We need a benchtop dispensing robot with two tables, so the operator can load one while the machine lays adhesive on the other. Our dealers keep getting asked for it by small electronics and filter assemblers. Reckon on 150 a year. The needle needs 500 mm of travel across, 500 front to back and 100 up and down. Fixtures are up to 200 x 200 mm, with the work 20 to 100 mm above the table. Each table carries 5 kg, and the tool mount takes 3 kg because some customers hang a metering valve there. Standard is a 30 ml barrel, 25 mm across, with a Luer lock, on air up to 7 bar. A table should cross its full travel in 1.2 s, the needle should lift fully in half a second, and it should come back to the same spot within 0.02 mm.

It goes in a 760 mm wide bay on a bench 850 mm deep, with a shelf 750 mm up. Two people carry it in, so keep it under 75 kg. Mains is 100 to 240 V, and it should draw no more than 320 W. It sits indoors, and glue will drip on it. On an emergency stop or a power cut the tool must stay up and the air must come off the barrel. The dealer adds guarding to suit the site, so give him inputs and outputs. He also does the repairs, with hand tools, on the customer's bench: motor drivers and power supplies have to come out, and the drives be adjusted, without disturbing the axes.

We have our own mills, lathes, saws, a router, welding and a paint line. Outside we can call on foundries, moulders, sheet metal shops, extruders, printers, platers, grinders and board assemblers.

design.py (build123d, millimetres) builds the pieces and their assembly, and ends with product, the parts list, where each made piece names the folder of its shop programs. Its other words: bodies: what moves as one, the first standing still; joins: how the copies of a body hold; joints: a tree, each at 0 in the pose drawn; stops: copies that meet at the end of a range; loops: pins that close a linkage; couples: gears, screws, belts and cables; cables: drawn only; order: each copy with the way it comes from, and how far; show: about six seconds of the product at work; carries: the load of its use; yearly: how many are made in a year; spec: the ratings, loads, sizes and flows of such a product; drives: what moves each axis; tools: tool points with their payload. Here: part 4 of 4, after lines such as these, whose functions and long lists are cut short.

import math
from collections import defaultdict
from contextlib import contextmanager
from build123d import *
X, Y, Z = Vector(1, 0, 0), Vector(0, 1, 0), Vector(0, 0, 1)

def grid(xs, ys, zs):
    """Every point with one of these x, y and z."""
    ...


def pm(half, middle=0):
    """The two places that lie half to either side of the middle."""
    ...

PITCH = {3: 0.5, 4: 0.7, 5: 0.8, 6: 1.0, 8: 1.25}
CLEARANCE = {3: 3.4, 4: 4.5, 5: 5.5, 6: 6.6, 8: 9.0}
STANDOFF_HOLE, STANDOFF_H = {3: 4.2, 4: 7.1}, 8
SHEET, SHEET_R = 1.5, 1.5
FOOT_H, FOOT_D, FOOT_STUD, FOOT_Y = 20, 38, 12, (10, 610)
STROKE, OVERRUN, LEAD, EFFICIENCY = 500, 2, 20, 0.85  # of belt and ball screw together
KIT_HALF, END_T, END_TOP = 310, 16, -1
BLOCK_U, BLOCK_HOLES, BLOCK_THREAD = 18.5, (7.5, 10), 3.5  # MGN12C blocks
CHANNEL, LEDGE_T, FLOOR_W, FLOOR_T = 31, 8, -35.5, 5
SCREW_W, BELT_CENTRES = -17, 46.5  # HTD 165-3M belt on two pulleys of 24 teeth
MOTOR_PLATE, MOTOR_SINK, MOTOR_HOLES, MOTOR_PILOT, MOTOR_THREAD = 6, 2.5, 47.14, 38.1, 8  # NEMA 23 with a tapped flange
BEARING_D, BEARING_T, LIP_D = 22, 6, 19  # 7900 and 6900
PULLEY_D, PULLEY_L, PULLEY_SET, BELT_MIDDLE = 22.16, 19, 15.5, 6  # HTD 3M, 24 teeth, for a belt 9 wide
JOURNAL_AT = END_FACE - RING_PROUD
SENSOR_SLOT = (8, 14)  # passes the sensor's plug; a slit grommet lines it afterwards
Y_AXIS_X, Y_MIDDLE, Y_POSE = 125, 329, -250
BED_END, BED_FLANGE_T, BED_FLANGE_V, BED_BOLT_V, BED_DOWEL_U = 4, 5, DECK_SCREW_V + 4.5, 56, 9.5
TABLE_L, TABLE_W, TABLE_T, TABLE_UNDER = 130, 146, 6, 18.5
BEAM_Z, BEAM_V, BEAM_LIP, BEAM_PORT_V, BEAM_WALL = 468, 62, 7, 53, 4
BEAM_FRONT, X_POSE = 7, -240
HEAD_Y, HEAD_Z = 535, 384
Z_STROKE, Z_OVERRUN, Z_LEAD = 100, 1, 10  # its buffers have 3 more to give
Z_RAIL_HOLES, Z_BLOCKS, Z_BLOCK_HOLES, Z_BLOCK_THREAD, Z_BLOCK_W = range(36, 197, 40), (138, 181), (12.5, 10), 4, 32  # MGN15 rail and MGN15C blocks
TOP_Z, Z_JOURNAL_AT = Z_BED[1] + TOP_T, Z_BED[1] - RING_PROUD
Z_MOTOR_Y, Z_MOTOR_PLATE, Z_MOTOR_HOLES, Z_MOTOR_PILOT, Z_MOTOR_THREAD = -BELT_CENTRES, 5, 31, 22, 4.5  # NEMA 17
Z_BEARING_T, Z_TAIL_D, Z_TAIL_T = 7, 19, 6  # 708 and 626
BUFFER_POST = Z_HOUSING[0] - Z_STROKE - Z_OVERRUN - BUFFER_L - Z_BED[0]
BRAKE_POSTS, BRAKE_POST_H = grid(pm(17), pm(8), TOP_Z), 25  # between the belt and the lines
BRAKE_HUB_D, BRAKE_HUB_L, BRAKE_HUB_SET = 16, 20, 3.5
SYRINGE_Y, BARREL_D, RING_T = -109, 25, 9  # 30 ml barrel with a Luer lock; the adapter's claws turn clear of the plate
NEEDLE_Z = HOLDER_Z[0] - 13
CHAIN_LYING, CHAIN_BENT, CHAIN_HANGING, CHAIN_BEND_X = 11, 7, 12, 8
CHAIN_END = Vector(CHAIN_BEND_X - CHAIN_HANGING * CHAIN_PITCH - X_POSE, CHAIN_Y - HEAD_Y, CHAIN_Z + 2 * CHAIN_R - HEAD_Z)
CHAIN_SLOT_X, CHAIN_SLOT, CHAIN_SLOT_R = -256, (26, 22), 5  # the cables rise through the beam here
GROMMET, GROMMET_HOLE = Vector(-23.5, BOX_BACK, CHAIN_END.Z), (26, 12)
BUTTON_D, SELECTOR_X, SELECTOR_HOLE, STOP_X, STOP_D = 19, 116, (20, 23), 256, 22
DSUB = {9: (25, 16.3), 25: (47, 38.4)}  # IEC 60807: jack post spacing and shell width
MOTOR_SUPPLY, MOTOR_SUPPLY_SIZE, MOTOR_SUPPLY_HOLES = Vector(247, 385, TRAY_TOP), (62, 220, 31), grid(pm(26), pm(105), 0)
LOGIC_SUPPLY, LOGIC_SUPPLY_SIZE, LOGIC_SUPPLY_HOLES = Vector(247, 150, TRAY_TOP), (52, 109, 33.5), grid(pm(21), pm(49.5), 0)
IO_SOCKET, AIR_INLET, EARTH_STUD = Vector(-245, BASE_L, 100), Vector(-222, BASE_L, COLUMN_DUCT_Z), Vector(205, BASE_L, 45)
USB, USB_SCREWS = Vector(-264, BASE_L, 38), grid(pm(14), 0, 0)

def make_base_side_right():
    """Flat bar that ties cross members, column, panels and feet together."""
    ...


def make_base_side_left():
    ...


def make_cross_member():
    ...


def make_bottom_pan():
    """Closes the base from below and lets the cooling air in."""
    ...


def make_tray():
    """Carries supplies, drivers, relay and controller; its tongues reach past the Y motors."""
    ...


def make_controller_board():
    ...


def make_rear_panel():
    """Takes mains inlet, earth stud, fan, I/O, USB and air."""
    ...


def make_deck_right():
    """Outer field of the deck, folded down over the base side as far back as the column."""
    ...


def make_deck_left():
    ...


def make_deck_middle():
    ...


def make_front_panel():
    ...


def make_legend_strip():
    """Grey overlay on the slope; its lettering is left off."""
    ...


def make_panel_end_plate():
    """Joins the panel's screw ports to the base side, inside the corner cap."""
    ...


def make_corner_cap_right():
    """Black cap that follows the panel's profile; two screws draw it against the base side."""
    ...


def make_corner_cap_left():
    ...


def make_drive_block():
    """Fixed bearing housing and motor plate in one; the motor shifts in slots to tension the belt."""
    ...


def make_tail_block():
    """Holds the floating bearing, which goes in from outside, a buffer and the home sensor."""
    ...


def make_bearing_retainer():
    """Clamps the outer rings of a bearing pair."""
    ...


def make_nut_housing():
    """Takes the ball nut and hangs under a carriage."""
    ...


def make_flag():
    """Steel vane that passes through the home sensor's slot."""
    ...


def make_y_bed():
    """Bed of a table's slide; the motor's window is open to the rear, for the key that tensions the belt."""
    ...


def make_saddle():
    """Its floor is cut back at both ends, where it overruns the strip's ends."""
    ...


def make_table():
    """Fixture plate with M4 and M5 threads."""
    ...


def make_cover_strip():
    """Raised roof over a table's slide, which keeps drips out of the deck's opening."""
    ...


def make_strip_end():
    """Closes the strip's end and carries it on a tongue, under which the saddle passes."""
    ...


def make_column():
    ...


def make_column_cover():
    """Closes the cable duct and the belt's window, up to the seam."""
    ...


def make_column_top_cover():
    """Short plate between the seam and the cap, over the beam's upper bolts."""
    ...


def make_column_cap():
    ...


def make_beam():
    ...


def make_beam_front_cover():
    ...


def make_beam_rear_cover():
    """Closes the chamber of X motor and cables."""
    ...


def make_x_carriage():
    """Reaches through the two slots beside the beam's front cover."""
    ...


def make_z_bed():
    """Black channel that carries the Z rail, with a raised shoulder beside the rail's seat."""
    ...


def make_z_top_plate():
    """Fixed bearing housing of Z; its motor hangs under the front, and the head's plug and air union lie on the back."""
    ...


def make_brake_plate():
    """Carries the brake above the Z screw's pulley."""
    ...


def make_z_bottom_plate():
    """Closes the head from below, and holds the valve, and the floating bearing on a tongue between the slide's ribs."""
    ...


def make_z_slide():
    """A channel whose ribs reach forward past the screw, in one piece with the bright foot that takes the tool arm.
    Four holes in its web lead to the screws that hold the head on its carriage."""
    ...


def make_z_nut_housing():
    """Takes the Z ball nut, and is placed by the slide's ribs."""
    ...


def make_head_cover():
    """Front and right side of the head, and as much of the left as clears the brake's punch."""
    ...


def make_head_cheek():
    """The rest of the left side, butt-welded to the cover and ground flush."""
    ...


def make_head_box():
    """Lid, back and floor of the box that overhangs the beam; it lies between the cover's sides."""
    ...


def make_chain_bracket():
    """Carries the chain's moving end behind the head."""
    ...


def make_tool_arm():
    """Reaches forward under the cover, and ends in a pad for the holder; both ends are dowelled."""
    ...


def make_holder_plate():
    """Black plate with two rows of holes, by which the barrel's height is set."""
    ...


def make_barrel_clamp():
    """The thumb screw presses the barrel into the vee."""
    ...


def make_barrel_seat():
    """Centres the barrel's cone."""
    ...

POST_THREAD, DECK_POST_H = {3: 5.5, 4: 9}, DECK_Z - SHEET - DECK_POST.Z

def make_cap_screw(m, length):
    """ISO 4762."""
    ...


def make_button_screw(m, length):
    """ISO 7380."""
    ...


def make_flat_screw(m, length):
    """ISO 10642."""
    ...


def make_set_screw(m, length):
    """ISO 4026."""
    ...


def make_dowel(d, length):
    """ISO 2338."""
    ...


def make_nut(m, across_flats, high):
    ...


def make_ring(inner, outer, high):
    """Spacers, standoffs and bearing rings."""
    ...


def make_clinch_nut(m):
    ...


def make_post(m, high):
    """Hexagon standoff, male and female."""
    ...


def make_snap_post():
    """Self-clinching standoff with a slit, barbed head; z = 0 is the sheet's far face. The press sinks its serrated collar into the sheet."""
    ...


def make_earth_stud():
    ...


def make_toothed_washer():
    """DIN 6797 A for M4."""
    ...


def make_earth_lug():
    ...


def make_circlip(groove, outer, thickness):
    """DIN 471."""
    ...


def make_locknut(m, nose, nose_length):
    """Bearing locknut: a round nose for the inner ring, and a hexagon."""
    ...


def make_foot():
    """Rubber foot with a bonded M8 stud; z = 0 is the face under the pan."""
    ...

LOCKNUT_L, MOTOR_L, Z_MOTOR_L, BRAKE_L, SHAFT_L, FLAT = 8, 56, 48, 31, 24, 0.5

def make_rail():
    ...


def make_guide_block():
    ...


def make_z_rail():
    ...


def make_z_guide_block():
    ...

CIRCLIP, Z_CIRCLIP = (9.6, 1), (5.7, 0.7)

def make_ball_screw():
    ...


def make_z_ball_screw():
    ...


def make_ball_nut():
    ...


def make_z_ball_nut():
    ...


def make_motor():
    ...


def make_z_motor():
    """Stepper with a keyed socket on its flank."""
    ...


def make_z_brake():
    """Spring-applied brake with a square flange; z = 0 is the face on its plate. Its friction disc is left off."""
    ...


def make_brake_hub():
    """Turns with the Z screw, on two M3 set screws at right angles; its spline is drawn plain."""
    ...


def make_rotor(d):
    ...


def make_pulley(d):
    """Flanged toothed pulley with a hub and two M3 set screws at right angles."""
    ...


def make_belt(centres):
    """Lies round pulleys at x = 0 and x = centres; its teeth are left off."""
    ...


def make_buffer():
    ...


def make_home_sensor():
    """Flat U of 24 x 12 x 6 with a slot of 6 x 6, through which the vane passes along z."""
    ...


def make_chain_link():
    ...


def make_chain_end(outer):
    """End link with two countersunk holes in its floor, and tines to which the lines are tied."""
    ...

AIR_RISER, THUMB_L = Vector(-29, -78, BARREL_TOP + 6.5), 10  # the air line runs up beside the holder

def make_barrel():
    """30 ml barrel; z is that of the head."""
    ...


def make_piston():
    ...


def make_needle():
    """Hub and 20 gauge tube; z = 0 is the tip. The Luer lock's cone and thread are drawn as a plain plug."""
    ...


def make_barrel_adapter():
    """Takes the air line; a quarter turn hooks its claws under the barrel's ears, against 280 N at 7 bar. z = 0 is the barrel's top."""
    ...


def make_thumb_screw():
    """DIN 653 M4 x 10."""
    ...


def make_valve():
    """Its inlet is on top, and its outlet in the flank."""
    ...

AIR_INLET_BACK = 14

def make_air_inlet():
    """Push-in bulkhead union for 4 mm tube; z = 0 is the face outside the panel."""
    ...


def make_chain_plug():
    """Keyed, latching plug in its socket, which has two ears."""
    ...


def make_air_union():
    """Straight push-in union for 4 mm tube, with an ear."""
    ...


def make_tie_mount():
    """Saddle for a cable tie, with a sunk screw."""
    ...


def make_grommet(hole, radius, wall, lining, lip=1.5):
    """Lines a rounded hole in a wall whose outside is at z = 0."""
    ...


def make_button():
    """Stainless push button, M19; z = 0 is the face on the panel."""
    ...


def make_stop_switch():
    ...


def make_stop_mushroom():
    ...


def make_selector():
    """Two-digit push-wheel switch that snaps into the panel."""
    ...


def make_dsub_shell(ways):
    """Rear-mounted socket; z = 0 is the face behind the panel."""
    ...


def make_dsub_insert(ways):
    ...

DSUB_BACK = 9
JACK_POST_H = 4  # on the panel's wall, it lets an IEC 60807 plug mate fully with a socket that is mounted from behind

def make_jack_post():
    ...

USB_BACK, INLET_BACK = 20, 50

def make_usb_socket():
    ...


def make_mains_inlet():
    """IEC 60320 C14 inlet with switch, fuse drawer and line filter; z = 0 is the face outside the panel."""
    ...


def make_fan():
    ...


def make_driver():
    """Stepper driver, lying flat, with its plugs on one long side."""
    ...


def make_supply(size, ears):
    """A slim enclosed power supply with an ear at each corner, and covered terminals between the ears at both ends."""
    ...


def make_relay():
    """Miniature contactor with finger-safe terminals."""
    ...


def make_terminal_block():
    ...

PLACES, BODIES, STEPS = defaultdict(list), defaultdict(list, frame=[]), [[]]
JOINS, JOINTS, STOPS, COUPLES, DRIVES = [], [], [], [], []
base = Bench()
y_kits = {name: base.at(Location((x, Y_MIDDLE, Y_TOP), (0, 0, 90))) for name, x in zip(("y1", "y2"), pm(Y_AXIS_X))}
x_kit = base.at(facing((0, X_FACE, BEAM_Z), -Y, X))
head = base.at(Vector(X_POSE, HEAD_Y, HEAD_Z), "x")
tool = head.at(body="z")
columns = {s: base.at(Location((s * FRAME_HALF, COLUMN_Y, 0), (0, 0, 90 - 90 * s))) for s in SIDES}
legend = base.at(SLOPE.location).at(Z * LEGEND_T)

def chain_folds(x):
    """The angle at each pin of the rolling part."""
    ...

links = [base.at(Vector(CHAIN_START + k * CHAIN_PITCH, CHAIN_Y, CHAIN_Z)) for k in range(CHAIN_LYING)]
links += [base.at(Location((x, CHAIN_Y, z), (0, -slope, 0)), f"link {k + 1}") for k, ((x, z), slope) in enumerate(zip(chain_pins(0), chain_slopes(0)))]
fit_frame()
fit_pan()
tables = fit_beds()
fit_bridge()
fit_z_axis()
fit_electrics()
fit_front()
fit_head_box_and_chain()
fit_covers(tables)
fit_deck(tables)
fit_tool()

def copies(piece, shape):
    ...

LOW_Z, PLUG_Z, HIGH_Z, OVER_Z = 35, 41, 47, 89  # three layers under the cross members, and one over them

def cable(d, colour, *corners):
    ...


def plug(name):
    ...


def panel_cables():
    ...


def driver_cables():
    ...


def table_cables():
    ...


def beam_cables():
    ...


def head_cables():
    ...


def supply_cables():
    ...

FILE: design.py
def rear_cables():
    """These run under the left bed's flange, clear of the drivers."""
    usb, lane = USB - Y * USB_BACK, -Y_AXIS_X - BED_FLANGE_V + 6
    yield cable(4, "grey", plug("usb"), (lane, plug("usb").Y, PLUG_Z), (lane, plug("usb").Y, 105), (lane, 540, 105), (usb.X, 585, 105), (usb.X, 585, usb.Z), usb)
    for name, x, z, drop, y in ("inputs", -10, 98, 198, 214), ("outputs", 10, 91, 208, 222):
        start = IO_SOCKET + Vector(x, -DSUB_BACK, 0)
        yield cable(5, "grey", start, start - Y * 25, (lane, 590, z), (lane, drop, z), (lane, drop, HIGH_Z), (-150, y, HIGH_Z), (plug(name).X, y, PLUG_Z), plug(name))


# ================================================================ a working cycle


def dispense(x, y, table):
    """Lowers the needle, lays a square bead, and lifts it again."""
    side = 40
    return [({"z": -Z_STROKE}, 0.35), ({"x": x + side}, 0.2), ({table: y + side}, 0.2), ({"x": x}, 0.2), ({table: y}, 0.2), ({"z": 0}, 0.35)]


def working_cycle():
    """One table is worked while the other is loaded; then the head runs out to the right, where the barrel is changed."""
    (left, right), y = pm(Y_AXIS_X, -X_POSE - 20), HEAD_Y + SYRINGE_Y - Y_MIDDLE - Y_POSE - 20
    moves = [({"x": left, "y1": y}, 1), *dispense(left, y, "y1"), ({"x": right, "y1": 0, "y2": y}, 1), *dispense(right, y, "y2"),
             ({"x": STROKE / 2 - X_POSE, "y2": 0}, 0.7), ({"x": 0}, 0.9)]
    now, show, at_rest = dict.fromkeys(("x", "y1", "y2", "z"), 0), [], chain_folds(0)
    for target, seconds in moves:
        steps = math.ceil(abs(target.get("x", now["x"]) - now["x"]) / 10) or 1
        for k in range(1, steps + 1):
            move = {axis: round(now[axis] + (end - now[axis]) * k / steps, 3) for axis, end in target.items()}
            if "x" in move:
                move |= {link.body: round(fold - rest, 3) for link, fold, rest in zip(links[CHAIN_LYING:], chain_folds(move["x"]), at_rest)}
            show.append({"move": move, "seconds": round(seconds / steps, 3), "steady": True})
        now |= target
    return show


if __name__ == "__main__":
    assembly = Compound(children=[
        *copies("Base side right", make_base_side_right()),  # Base side right
        *copies("Cross member", make_cross_member()),  # Cross member
        *copies("Base side left", make_base_side_left()),  # Base side left
        *copies("Y bed", make_y_bed()),  # Y bed
        *copies("Sensor grommet", make_grommet(SENSOR_SLOT, SENSOR_SLOT[0] / 2, FLOOR_T, 2, 1)),  # Sensor grommet
        *copies("Rail", make_rail()),  # Rail
        *copies("Guide block", make_guide_block()),  # Guide block
        *copies("Ball screw", make_ball_screw()),  # Ball screw
        *copies("Ball nut", make_ball_nut()),  # Ball nut
        *copies("Nut housing", make_nut_housing()),  # Nut housing
        *copies("Flag", make_flag()),  # Flag
        *copies("Drive block", make_drive_block()),  # Drive block
        *copies("7900 inner ring", make_ring(10, 14, BEARING_T)),  # 7900 inner ring
        *copies("7900 outer ring", make_ring(14.6, BEARING_D, BEARING_T)),  # 7900 outer ring
        *copies("Bearing retainer", make_bearing_retainer()),  # Bearing retainer
        *copies("Buffer", make_buffer()),  # Buffer

        *copies("Locknut M10", make_locknut(10, 14, 4)),  # Locknut M10
        *copies("Pulley 8", make_pulley(8)),  # Pulley 8
        *copies("Motor", make_motor()),  # Motor
        *copies("Rotor", make_rotor(8)),  # Rotor
        *copies("Belt", make_belt(BELT_CENTRES)),  # Belt
        *copies("Tail block", make_tail_block()),  # Tail block
        *copies("Home sensor", make_home_sensor()),  # Home sensor
        *copies("6900 inner ring", make_ring(10, 13.8, BEARING_T)),  # 6900 inner ring
        *copies("6900 outer ring", make_ring(14.4, BEARING_D, BEARING_T)),  # 6900 outer ring
        *copies("Circlip 10", make_circlip(CIRCLIP[0], 13.6, CIRCLIP[1])),  # Circlip 10
        *copies("Column", make_column()),  # Column
        *copies("Beam", make_beam()),  # Beam
        *copies("Beam grommet", make_grommet(CHAIN_SLOT, CHAIN_SLOT_R, BEAM_WALL, 1.5)),  # Beam grommet
        *copies("X carriage", make_x_carriage()),  # X carriage
        *copies("Cover spacer", make_ring(CLEARANCE[4], 8, BEAM_FRONT - END_TOP)),  # Cover spacer
        *copies("Beam front cover", make_beam_front_cover()),  # Beam front cover
        *copies("Z bed", make_z_bed()),  # Z bed
        *copies("Z rail", make_z_rail()),  # Z rail
        *copies("Z guide block", make_z_guide_block()),  # Z guide block
        *copies("Z slide", make_z_slide()),  # Z slide
        *copies("Z ball screw", make_z_ball_screw()),  # Z ball screw
        *copies("Z ball nut", make_z_ball_nut()),  # Z ball nut
        *copies("Z nut housing", make_z_nut_housing()),  # Z nut housing
        *copies("Z top plate", make_z_top_plate()),  # Z top plate
        *copies("708 inner ring", make_ring(8, 12.6, Z_BEARING_T)),  # 708 inner ring
        *copies("708 outer ring", make_ring(13.2, BEARING_D, Z_BEARING_T)),  # 708 outer ring
        *copies("Locknut M8", make_locknut(8, 12, 2.5)),  # Locknut M8
        *copies("Pulley 6", make_pulley(6)),  # Pulley 6
        *copies("Z motor", make_z_motor()),  # Z motor
        *copies("Z rotor", make_rotor(5)),  # Z rotor
        *copies("Brake hub", make_brake_hub()),  # Brake hub
        *copies("Brake post", make_post(3, BRAKE_POST_H)),  # Brake post
        *copies("Brake plate", make_brake_plate()),  # Brake plate
        *copies("Z brake", make_z_brake()),  # Z brake
        *copies("Pulley 5", make_pulley(5)),  # Pulley 5
        *copies("626 inner ring", make_ring(6, 10.2, Z_TAIL_T)),  # 626 inner ring
        *copies("626 outer ring", make_ring(10.8, Z_TAIL_D, Z_TAIL_T)),  # 626 outer ring
        *copies("Circlip 6", make_circlip(Z_CIRCLIP[0], 9, Z_CIRCLIP[1])),  # Circlip 6
        *copies("Z bottom plate", make_z_bottom_plate()),  # Z bottom plate
        *copies("Valve", make_valve()),  # Valve
        *copies("Buffer post", make_post(4, BUFFER_POST)),  # Buffer post
        *copies("Tie mount", make_tie_mount()),  # Tie mount
        *copies("Chain plug", make_chain_plug()),  # Chain plug
        *copies("Air union", make_air_union()),  # Air union
        *copies("Bottom pan", make_bottom_pan()),  # Bottom pan
        *copies("Tray", make_tray()),  # Tray
        *copies("Snap post", make_snap_post()),  # Snap post
        *copies("Earth stud", make_earth_stud()),  # Earth stud
        *copies("Earth lug", make_earth_lug()),  # Earth lug
        *copies("Toothed washer", make_toothed_washer()),  # Toothed washer
        *copies("Motor supply", make_supply(MOTOR_SUPPLY_SIZE, MOTOR_SUPPLY_HOLES)),  # Motor supply
        *copies("Logic supply", make_supply(LOGIC_SUPPLY_SIZE, LOGIC_SUPPLY_HOLES)),  # Logic supply
        *copies("Stepper driver", make_driver()),  # Stepper driver
        *copies("Relay", make_relay()),  # Relay
        *copies("Terminal block", make_terminal_block()),  # Terminal block
        *copies("Controller board", make_controller_board()),  # Controller board
        *copies("Foot", make_foot()),  # Foot
        *copies("Rear panel", make_rear_panel()),  # Rear panel
        *copies("Mains inlet", make_mains_inlet()),  # Mains inlet
        *copies("Fan", make_fan()),  # Fan
        *copies("D-sub 25 shell", make_dsub_shell(25)),  # D-sub 25 shell
        *copies("D-sub 25 insert", make_dsub_insert(25)),  # D-sub 25 insert
        *copies("Jack post", make_jack_post()),  # Jack post
        *copies("USB socket", make_usb_socket()),  # USB socket
        *copies("Air inlet", make_air_inlet()),  # Air inlet
        *copies("Front panel", make_front_panel()),  # Front panel
        *copies("Legend strip", make_legend_strip()),  # Legend strip
        *copies("Button", make_button()),  # Button
        *copies("Program selector", make_selector()),  # Program selector
        *copies("Stop legend", make_ring(STOP_D + 0.3, 42, 0.8)),  # Stop legend
        *copies("Stop switch", make_stop_switch()),  # Stop switch
        *copies("Stop mushroom", make_stop_mushroom()),  # Stop mushroom
        *copies("D-sub 9 shell", make_dsub_shell(9)),  # D-sub 9 shell
        *copies("D-sub 9 insert", make_dsub_insert(9)),  # D-sub 9 insert
        *copies("Panel end plate", make_panel_end_plate()),  # Panel end plate
        *copies("Corner cap right", make_corner_cap_right()),  # Corner cap right
        *copies("Corner cap left", make_corner_cap_left()),  # Corner cap left
        *copies("Head box", make_head_box()),  # Head box
        *copies("Grommet", make_grommet(GROMMET_HOLE, GROMMET_HOLE[1] / 2, SHEET, 2.5)),  # Grommet
        *copies("Chain bracket", make_chain_bracket()),  # Chain bracket
        *copies("Chain fixed end", make_chain_end(outer=True)),  # Chain fixed end
        *copies("Chain moving end", make_chain_end(outer=False)),  # Chain moving end
        *copies("Chain link", make_chain_link()),  # Chain link
        *copies("Head cover", make_head_cover()),  # Head cover
        *copies("Head cheek", make_head_cheek()),  # Head cheek
        *copies("Beam rear cover", make_beam_rear_cover()),  # Beam rear cover
        *copies("Column cover", make_column_cover()),  # Column cover
        *copies("Column top cover", make_column_top_cover()),  # Column top cover
        *copies("Column cap", make_column_cap()),  # Column cap
        *copies("Deck post", make_post(3, DECK_POST_H)),  # Deck post
        *copies("Deck left", make_deck_left()),  # Deck left
        *copies("Deck middle", make_deck_middle()),  # Deck middle
        *copies("Deck right", make_deck_right()),  # Deck right
        *copies("Saddle", make_saddle()),  # Saddle
        *copies("Strip end", make_strip_end()),  # Strip end
        *copies("Cover strip", make_cover_strip()),  # Cover strip
        *copies("Table", make_table()),  # Table
        *copies("Tool arm", make_tool_arm()),  # Tool arm
        *copies("Holder plate", make_holder_plate()),  # Holder plate
        *copies("Barrel clamp", make_barrel_clamp()),  # Barrel clamp
        *copies("Barrel seat", make_barrel_seat()),  # Barrel seat
        *copies("Barrel", make_barrel()),  # Barrel
        *copies("Piston", make_piston()),  # Piston
        *copies("Needle", make_needle()),  # Needle
        *copies("Barrel adapter", make_barrel_adapter()),  # Barrel adapter
        *copies("Thumb screw", make_thumb_screw()),  # Thumb screw
        *copies("Button screw M3x5", make_button_screw(3, 5)),  # Button screw M3x5
        *copies("Button screw M3x6", make_button_screw(3, 6)),  # Button screw M3x6
        *copies("Button screw M3x8", make_button_screw(3, 8)),  # Button screw M3x8
        *copies("Button screw M3x10", make_button_screw(3, 10)),  # Button screw M3x10
        *copies("Button screw M4x8", make_button_screw(4, 8)),  # Button screw M4x8
        *copies("Button screw M4x10", make_button_screw(4, 10)),  # Button screw M4x10
        *copies("Button screw M4x12", make_button_screw(4, 12)),  # Button screw M4x12
        *copies("Button screw M4x16", make_button_screw(4, 16)),  # Button screw M4x16
        *copies("Button screw M4x20", make_button_screw(4, 20)),  # Button screw M4x20
        *copies("Button screw M4x25", make_button_screw(4, 25)),  # Button screw M4x25
        *copies("Cap screw M3x6", make_cap_screw(3, 6)),  # Cap screw M3x6
        *copies("Cap screw M3x10", make_cap_screw(3, 10)),  # Cap screw M3x10
        *copies("Cap screw M4x12", make_cap_screw(4, 12)),  # Cap screw M4x12
        *copies("Cap screw M4x16", make_cap_screw(4, 16)),  # Cap screw M4x16
        *copies("Cap screw M4x20", make_cap_screw(4, 20)),  # Cap screw M4x20
        *copies("Cap screw M4x30", make_cap_screw(4, 30)),  # Cap screw M4x30
        *copies("Cap screw M4x35", make_cap_screw(4, 35)),  # Cap screw M4x35
        *copies("Cap screw M4x40", make_cap_screw(4, 40)),  # Cap screw M4x40
        *copies("Cap screw M5x16", make_cap_screw(5, 16)),  # Cap screw M5x16
        *copies("Cap screw M5x20", make_cap_screw(5, 20)),  # Cap screw M5x20
        *copies("Cap screw M6x16", make_cap_screw(6, 16)),  # Cap screw M6x16
        *copies("Cap screw M6x20", make_cap_screw(6, 20)),  # Cap screw M6x20
        *copies("Cap screw M6x25", make_cap_screw(6, 25)),  # Cap screw M6x25
        *copies("Clinch nut M3", make_clinch_nut(3)),  # Clinch nut M3
        *copies("Clinch nut M4", make_clinch_nut(4)),  # Clinch nut M4
        *copies("Deck screw M3x6", make_button_screw(3, 6)),  # Deck screw M3x6
        *copies("Dowel 4x10", make_dowel(4, 10)),  # Dowel 4x10
        *copies("Dowel 5x16", make_dowel(5, 16)),  # Dowel 5x16
        *copies("Flat screw M3x6", make_flat_screw(3, 6)),  # Flat screw M3x6
        *copies("Flat screw M3x8", make_flat_screw(3, 8)),  # Flat screw M3x8
        *copies("Flat screw M3x12", make_flat_screw(3, 12)),  # Flat screw M3x12
        *copies("Flat screw M4x12", make_flat_screw(4, 12)),  # Flat screw M4x12
        *copies("Lock nut M4", make_nut(4, 7, 5)),  # Lock nut M4
        *copies("Nut M4", make_nut(4, 7, 3.2)),  # Nut M4
        *copies("Nut M12", make_nut(12, 14, 3)),  # Nut M12
        *copies("Nut M19", make_nut(BUTTON_D, 22, 3)),  # Nut M19
        *copies("Nut M22", make_nut(STOP_D, 26, 5)),  # Nut M22
        *copies("Set screw M3x5", make_set_screw(3, 5)),  # Set screw M3x5
        *copies("Standoff M3", make_ring(3, STANDOFF_HOLE[3], STANDOFF_H)),  # Standoff M3
        *copies("Standoff M4", make_ring(4, STANDOFF_HOLE[4], STANDOFF_H)),  # Standoff M4
    ])

# ================================================================ the product

AL_BAR, AL_PROFILE, AL_SHEET, STEEL, GALVANISED = "aluminium 6061-T6", "aluminium 6063-T6", "aluminium 5052-H32", "steel DC01", "galvanised steel DX51D"
WHITE, BRIGHT, BLACK, ANODISED, ZINC = "#ececee paint", "aluminium", "black paint", "black anodised", "zinc steel"
MADE = {
    (AL_BAR, BRIGHT): ["Base side right", "Base side left", "Cross member", "Drive block", "Tail block", "Nut housing", "Saddle", "Table", "Strip end",
                       "Z top plate", "Z slide", "Z nut housing"],
    (AL_BAR, ANODISED): ["X carriage", "Z bed", "Z bottom plate", "Tool arm", "Holder plate", "Barrel clamp", "Barrel seat"],
    (AL_PROFILE, WHITE): ["Column", "Beam", "Beam front cover", "Cover strip", "Front panel"],
    (AL_PROFILE, ANODISED): ["Y bed"],
    (AL_SHEET, WHITE): ["Column cap"],
    (STEEL, WHITE): ["Deck left", "Deck middle", "Deck right", "Rear panel", "Column cover", "Column top cover", "Beam rear cover",
                     "Head cover", "Head cheek", "Head box"],
    (STEEL, ZINC): ["Bearing retainer", "Flag", "Panel end plate", "Chain bracket", "Brake plate"],
    (GALVANISED, ZINC): ["Bottom pan", "Tray"],
    ("PA12", "black plastic"): ["Corner cap right", "Corner cap left"],
    ("PC", "#b4b6ba plastic"): ["Legend strip"],
    ("FR4", "green plastic"): ["Controller board"]}
STANDARDS = {"Cap screw": "ISO4762", "Button screw": "ISO7380", "Deck screw": "ISO7380", "Flat screw": "ISO10642", "Set screw": "ISO4026", "Dowel": "ISO2338", "Clinch nut": "CLINCH"}
# These clamp their diameter or less, and are bought with a nylon locking patch, which still holds after a cover has been off
SHORT_GRIP = ("Button screw M3x5", "Button screw M3x6", "Button screw M3x8", "Button screw M4x8", "Button screw M4x10", "Button screw M4x12", "Deck screw M3x6",
              "Flat screw M3x6", "Flat screw M3x8")


def thread(d, points, way, length, pitch=None, male=False):
    return [{"male": male, "d": d, "pitch": pitch or PITCH[d], "from": list(p), "to": list(p + way * length)} for p in points]


def stud(d, length, pitch=None, start=0):
    return thread(d, [Z * start], -Z, length, pitch, male=True)


def nut(d, length, pitch=None):
    return thread(d, [Vector()], Z, length, pitch)


def unit(name, material, finish, grams, threads=()):
    return {"bought": name, "material": material, "finish": finish, "grams": grams, **({"threads": threads} if threads else {})}


def steel(name, grams, threads=()):
    return unit(name, "steel", "steel", grams, threads)


def plastic(name, grams, threads=(), colour="black"):
    return unit(name, "PA6", f"{colour} plastic", grams, threads)


def square(pitch):
    return grid(pm(pitch / 2), pm(pitch / 2), 0)


GUIDE, Z_GUIDE = "linear guide MGN12C, rail 586 long", "linear guide MGN15C, rail 208 long"
SCREW = "ball screw 15 x 20 C7 with flanged nut WTF1520, preloaded by oversize balls, ends machined"
Z_SCREW = "ball screw 12 x 10 C7 with flanged nut, preloaded by oversize balls, ends machined"
STEPPER, Z_STEPPER = "stepper motor NEMA 23, 1.2 N m, 2.8 A", "stepper motor NEMA 17, 0.55 N m, 1.7 A"
Z_BRAKE = "power-off brake 0.25 N m, 24 V 3.5 W, with flange, and hub for a 6 mm shaft"
CHAIN, STOP = "energy chain 10 x 20, pitch 20, R38, with end links", "emergency stop switch 22 mm, 2 NC, 24 V 3 A"
BOUGHT = {
    "Nut M4": {"bought": "ISO4032 M4"}, "Lock nut M4": {"bought": "ISO10511 M4"},
    "Brake post": steel(f"hexagon standoff M3 x {BRAKE_POST_H:g}, male and female", 5, stud(3, 5) + thread(3, [Z * BRAKE_POST_H], -Z, POST_THREAD[3])),
    "Deck post": steel(f"hexagon standoff M3 x {DECK_POST_H:g}, male and female", 1.5, stud(3, 5) + thread(3, [Z * DECK_POST_H], -Z, POST_THREAD[3])),
    "Buffer post": steel(f"hexagon standoff M4 x {BUFFER_POST:g}, male and female", 6, stud(4, 6) + thread(4, [Z * BUFFER_POST], -Z, POST_THREAD[4])),
    "Snap post": unit("self-clinching snap-top standoff 4 x 8, hardened stainless steel, for sheet to 70 HRB", "stainless steel 420", "steel", 1.4),
    "Standoff M3": {"bought": "STANDOFF M3x8"}, "Standoff M4": {"bought": "STANDOFF M4x8"}, "Earth stud": {"bought": "STUD M4x12"},
    "Nut M12": steel("panel nut M12 x 1", 1.3, nut(12, 3, 1)), "Nut M19": steel("panel nut M19 x 1", 3, nut(19, 3, 1)), "Nut M22": plastic("panel nut M22 x 1", 2, nut(22, 5, 1)),
    "Locknut M10": steel("self-locking bearing nut M10 x 1", 6, nut(10, LOCKNUT_L, 1)), "Locknut M8": steel("self-locking bearing nut M8 x 1", 4, nut(8, LOCKNUT_L, 1)),
    "Circlip 10": steel("circlip DIN 471 10 x 1", 0.5), "Circlip 6": steel("circlip DIN 471 6 x 0.7", 0.1),
    "Cover spacer": unit("spacer 4.5 x 8 x 8", "aluminium", BLACK, 0.8), "Earth lug": unit("ring terminal M4, 1.5 mm2", "copper", "tin", 1),
    **{f"{size} {ring} ring": steel(f"angular contact ball bearing {size}, {sizes}, of a pair matched back to back (DB), light preload", grams)
       for ring, grams in (("inner", 3), ("outer", 8)) for size, sizes in (("7900", "10 x 22 x 6"), ("708", "8 x 22 x 7"))},
    **{f"{size} {ring} ring": {"bought": f"BEARING {size}"} for ring in ("inner", "outer") for size in ("6900", "626")},
    "Rail": steel(GUIDE, 380), "Guide block": steel(GUIDE, 34, thread(3, grid(pm(BLOCK_HOLES[0]), pm(BLOCK_HOLES[1]), 0), -Z, BLOCK_THREAD)),
    "Z rail": steel(Z_GUIDE, 220), "Z guide block": steel(Z_GUIDE, 59, thread(3, grid(pm(Z_BLOCK_HOLES[1]), pm(Z_BLOCK_HOLES[0]), 0), -Z, Z_BLOCK_THREAD)),
    "Ball screw": steel(SCREW, 800, stud(10, LOCKNUT_L + 1, 1, JOURNAL_AT + 2 * BEARING_T + LOCKNUT_L)), "Ball nut": steel(SCREW, 200),
    "Z ball screw": steel(Z_SCREW, 200, stud(8, LOCKNUT_L + 1, 1, Z_JOURNAL_AT + 2 * Z_BEARING_T + LOCKNUT_L)), "Z ball nut": steel(Z_SCREW, 110),
    "Motor": unit(STEPPER, "steel", BLACK, 680, thread(4, square(MOTOR_HOLES), -Z, MOTOR_THREAD)), "Rotor": steel(STEPPER, 20),
    "Z brake": unit(Z_BRAKE, "steel", BLACK, 175),
    "Brake hub": steel(Z_BRAKE, 25, [t for way in (X, Y) for t in thread(3, [Z * BRAKE_HUB_SET + way * BRAKE_HUB_D / 2], -way, BRAKE_HUB_D / 2 - 3)]),
    "Z motor": unit(Z_STEPPER, "steel", BLACK, 390, thread(3, square(Z_MOTOR_HOLES), -Z, Z_MOTOR_THREAD)), "Z rotor": steel(Z_STEPPER, 8),
    **{f"Pulley {d}": unit(f"timing pulley HTD 3M, 24 teeth, bore {d}", "aluminium", BRIGHT, 14,
                           [t for way in (X, Y) for t in thread(3, [Z * PULLEY_SET + way * 9], -way, 9 - d / 2)]) for d in (5, 6, 8)},
    "Belt": unit("timing belt HTD 165-3M-9", "rubber", "black rubber", 4),
    "Buffer": unit("polyurethane buffer 10 x 15 with M4 stud", "rubber", "black rubber", 3, stud(4, 7)),
    "Foot": unit("rubber foot 38 x 20 with M8 stud", "rubber", "black rubber", 35, stud(8, FOOT_STUD, start=FOOT_STUD)),
    "Chain plug": plastic("keyed latching plug and socket, 12 ways, 5 A, with screw ears", 8), "Tie mount": plastic("screw-on cable tie mount M3", 0.5),
    "Air union": plastic("straight push-in union for 4 mm tube, 10 bar", 4),
    "Home sensor": plastic("slotted optical sensor, 24 V, NPN", 4),
    "Chain fixed end": plastic(CHAIN, 3), "Chain link": plastic(CHAIN, 3), "Chain moving end": plastic(CHAIN, 3),
    "Toothed washer": steel("toothed lock washer DIN 6797 A 4.3", 0.1), "Sensor grommet": unit("slit oval rubber grommet 14 x 8", "rubber", "black rubber", 0.3),
    "Grommet": unit("oval rubber grommet 26 x 12", "rubber", "black rubber", 1), "Beam grommet": unit("rubber grommet 26 x 22", "rubber", "black rubber", 2),
    "Valve": plastic("solenoid valve 3/2, 24 V 2 W, 8 bar, for 4 mm tube", 70), "Air inlet": steel("push-in bulkhead union for 4 mm tube", 14, stud(12, AIR_INLET_BACK, 1)),
    "Barrel": unit("dispensing barrel 30 ml with Luer lock", "PP", "#d5dbe2 plastic", 11), "Piston": unit("barrel piston 30 ml", "HDPE", "white plastic", 2),
    "Needle": unit("dispensing needle 20 gauge with Luer hub", "stainless steel 304", "steel", 0.5),
    "Barrel adapter": plastic("twist-on barrel adapter 30 ml with O-ring, 7 bar, for 4 mm tube", 10, colour="white"),
    "Thumb screw": unit("knurled screw DIN 653 M4 x 10", "steel", ZINC, 6, stud(4, THUMB_L)),
    "Motor supply": unit("slim enclosed power supply 100-240 VAC, 48 V 7.3 A 350 W, with inrush limiter and terminal covers", "aluminium", BRIGHT, 680),
    "Logic supply": unit("enclosed power supply 100-240 VAC, 24 V 2.5 A 60 W, with terminal covers", "aluminium", BRIGHT, 300),
    "Stepper driver": unit("microstepping driver 20-80 V, 5.6 A", "aluminium", BLACK, 280),
    "Relay": plastic("contactor relay, 3 NO for 20 A at 400 VAC and 1 NC mirror contact, coil 24 V 2.5 W", 190), "Terminal block": plastic("terminal block, 2 x 4 ways, 20 A", 45),
    "Mains inlet": plastic("IEC C14 mains inlet, 3 poles (live, neutral, earth), with switch, fuse T4A and line filter, 250 V", 85), "Fan": plastic("fan 60 x 15, 24 V 2 W", 40),
    "USB socket": plastic("USB panel socket", 12, thread(3, USB_SCREWS, -Z, 7)),
    **{f"D-sub {ways} shell": unit(f"D-sub socket, {ways} ways", "steel", ZINC, round(ways / 3), thread(3, grid(pm(posts / 2), 0, 0), -Z, 5)) for ways, (posts, _) in DSUB.items()},
    **{f"D-sub {ways} insert": plastic(f"D-sub socket, {ways} ways", round(ways / 6), colour="#1f6fb5") for ways in DSUB},
    "Jack post": unit(f"D-sub jack post M3, hexagon {JACK_POST_H:g} high", "steel", ZINC, 0.8, stud(3, 6)),
    "Button": unit("push button 19 mm, 1 NO, 24 V 2 A", "stainless steel 304", "chrome", 18, stud(BUTTON_D, 12, 1)),
    "Program selector": plastic("push-wheel switch, two digits BCD", 12),
    "Stop switch": plastic(STOP, 22, stud(STOP_D, 12, 1)), "Stop mushroom": plastic(STOP, 6, colour="#d81e3a"),
    "Stop legend": plastic("emergency stop legend ring 42", 1, colour="#f2d21b")}

PIECES = {name: {"folder": name.lower().replace(" ", "_"), "material": material, "finish": finish} for (material, finish), names in MADE.items() for name in names}
PIECES["Beam"]["inside"] = BLACK  # painted, behind the two slots
# Screws of rails, carriages, drives and pulleys go in with thread locker.
PIECES |= {name: {"bought": name.replace(kind, standard)} for name in PLACES for kind, standard in STANDARDS.items() if name.startswith(kind)}
for name in SHORT_GRIP:
    PIECES[name]["bought"] += " with thread lock patch DIN 267-28"
PIECES |= BOUGHT
for name in "Button screw M3x6", "Cap screw M4x16", "Flat screw M3x6", "Flat screw M3x8", "Flat screw M4x12":
    PIECES[name]["finish"] = ZINC

product = {
    "name": "Benchtop dual-table dispensing robot",
    "yearly": 150,
    "pieces": PIECES,
    "bodies": dict(BODIES),
    "joins": JOINS,
    "joints": JOINTS,
    "stops": STOPS,
    "couples": COUPLES,
    "loops": [{"between": [links[-1].body, "x"], "at": head.point(CHAIN_END), "axis": head.way(Y)}],
    "drives": DRIVES,
    "tools": [{"on": "Holder plate-1", "at": tool.point((0, SYRINGE_Y, NEEDLE_Z)), "payload_kg": 3},
              *[{"on": f"Table-{k + 1}", "at": table.point(Z * (TABLE_UNDER + TABLE_T)), "payload_kg": 5} for k, table in enumerate(tables.values())]],
    "carries": [{"on": ["Table-1"], "newtons": 50}, {"on": ["Table-2"], "newtons": 50}, {"on": ["Holder plate-1"], "newtons": 30}],
    # Mains, 100-240 V 4 A: inlet with switch, fuse and filter -> logic supply; and -> relay (live and neutral) -> motor supply (3 x 0.75 mm2, with their earth).
    #   The relay closes on the supply's own inrush limiter, and the drivers' capacitors charge with the supply's soft start.
    # Earth (1.5 mm2): inlet -> stud on the rear panel -> stud on the tray -> pan -> bare frame -> beds, columns and beam -> decks, strips, rails and tables.
    #   Every anodised or painted piece on that way is masked at its seats and threads.
    # 48 V 7.3 A: motor supply -> terminal block (2 x 1.5 mm2) -> drivers X, Y1, Y2 and Z (2 x 0.75 mm2 each); an opto-coupler tells the controller that it stands.
    # 24 V 2.5 A: logic supply -> controller (2 x 0.34 mm2), which makes its own 5 V and 3.3 V.
    # Motors X, Y1, Y2 (2.8 A) and Z (1.7 A): each from its 5.6 A driver (4 x 0.5 mm2); step, direction and enable come from the controller. None has an encoder.
    #   6400 steps a turn give 0.003 mm (Z: 0.0016), at 192 kHz at full speed. X goes up the left column and along the beam; Z goes on through the chain.
    # Z brake (24 V 3.5 W): springs close it, and it holds 0.25 N m, or 157 N, against 41 N of slide and rated tool. The controller opens it only while
    #   the bus is above 38 V and the drivers, which hold down to 20 V, are enabled. It shares a lead with the valve (4 x 0.25 mm2), and from the head's plug each has its own (2 x 0.14 mm2).
    # Home sensors X, Y1, Y2 and Z: 24 V, each to an input of the controller (3 x 0.14 mm2), by the same ways as their motors.
    # Stop button: one NC contact is in series with relay coil, brake and valve, and so cuts the drives' supply, closes the brake and vents the barrel.
    #   The other is read by the controller, which halts the axes, and disables the drivers once the brake has closed.
    #   It restarts only if the relay's mirror contact has closed and the 48 V have gone.
    # Relay coil (2.5 W), valve and fan (2 W each): 24 V outputs of the controller (0.25 mm2). The sockets of stop (7 ways), relay (6) and coils (5) fit no other plug.
    # Z motor, brake, valve, Z sensor and air part at a plug and a union in the beam, and again in the head.
    # Buttons, selector, both serial sockets and USB: each to its own plug on the controller. The 5 V of USB and of the serial sockets have resetting fuses.
    # 8 inputs and 8 outputs on the 25-way socket: opto-isolated, on the user's own 24 V and common, with their own resetting fuses.
    # Air, set to 7 bar at most by a regulator beside the robot: rear union -> 4 mm tube -> valve -> adapter -> piston. The valve vents the barrel when off.
    "cables": [*supply_cables(), *driver_cables(), *table_cables(), *beam_cables(), *head_cables(), *panel_cables(), *rear_cables()],
    "order": STEPS[0],
    "show": working_cycle(),
    "spec": {"size": [685, 745, 700], "grams": 65000, "volts": 230, "watts": 320, "loads": [{"in": "Barrel-1", "bar": 7}]},
}
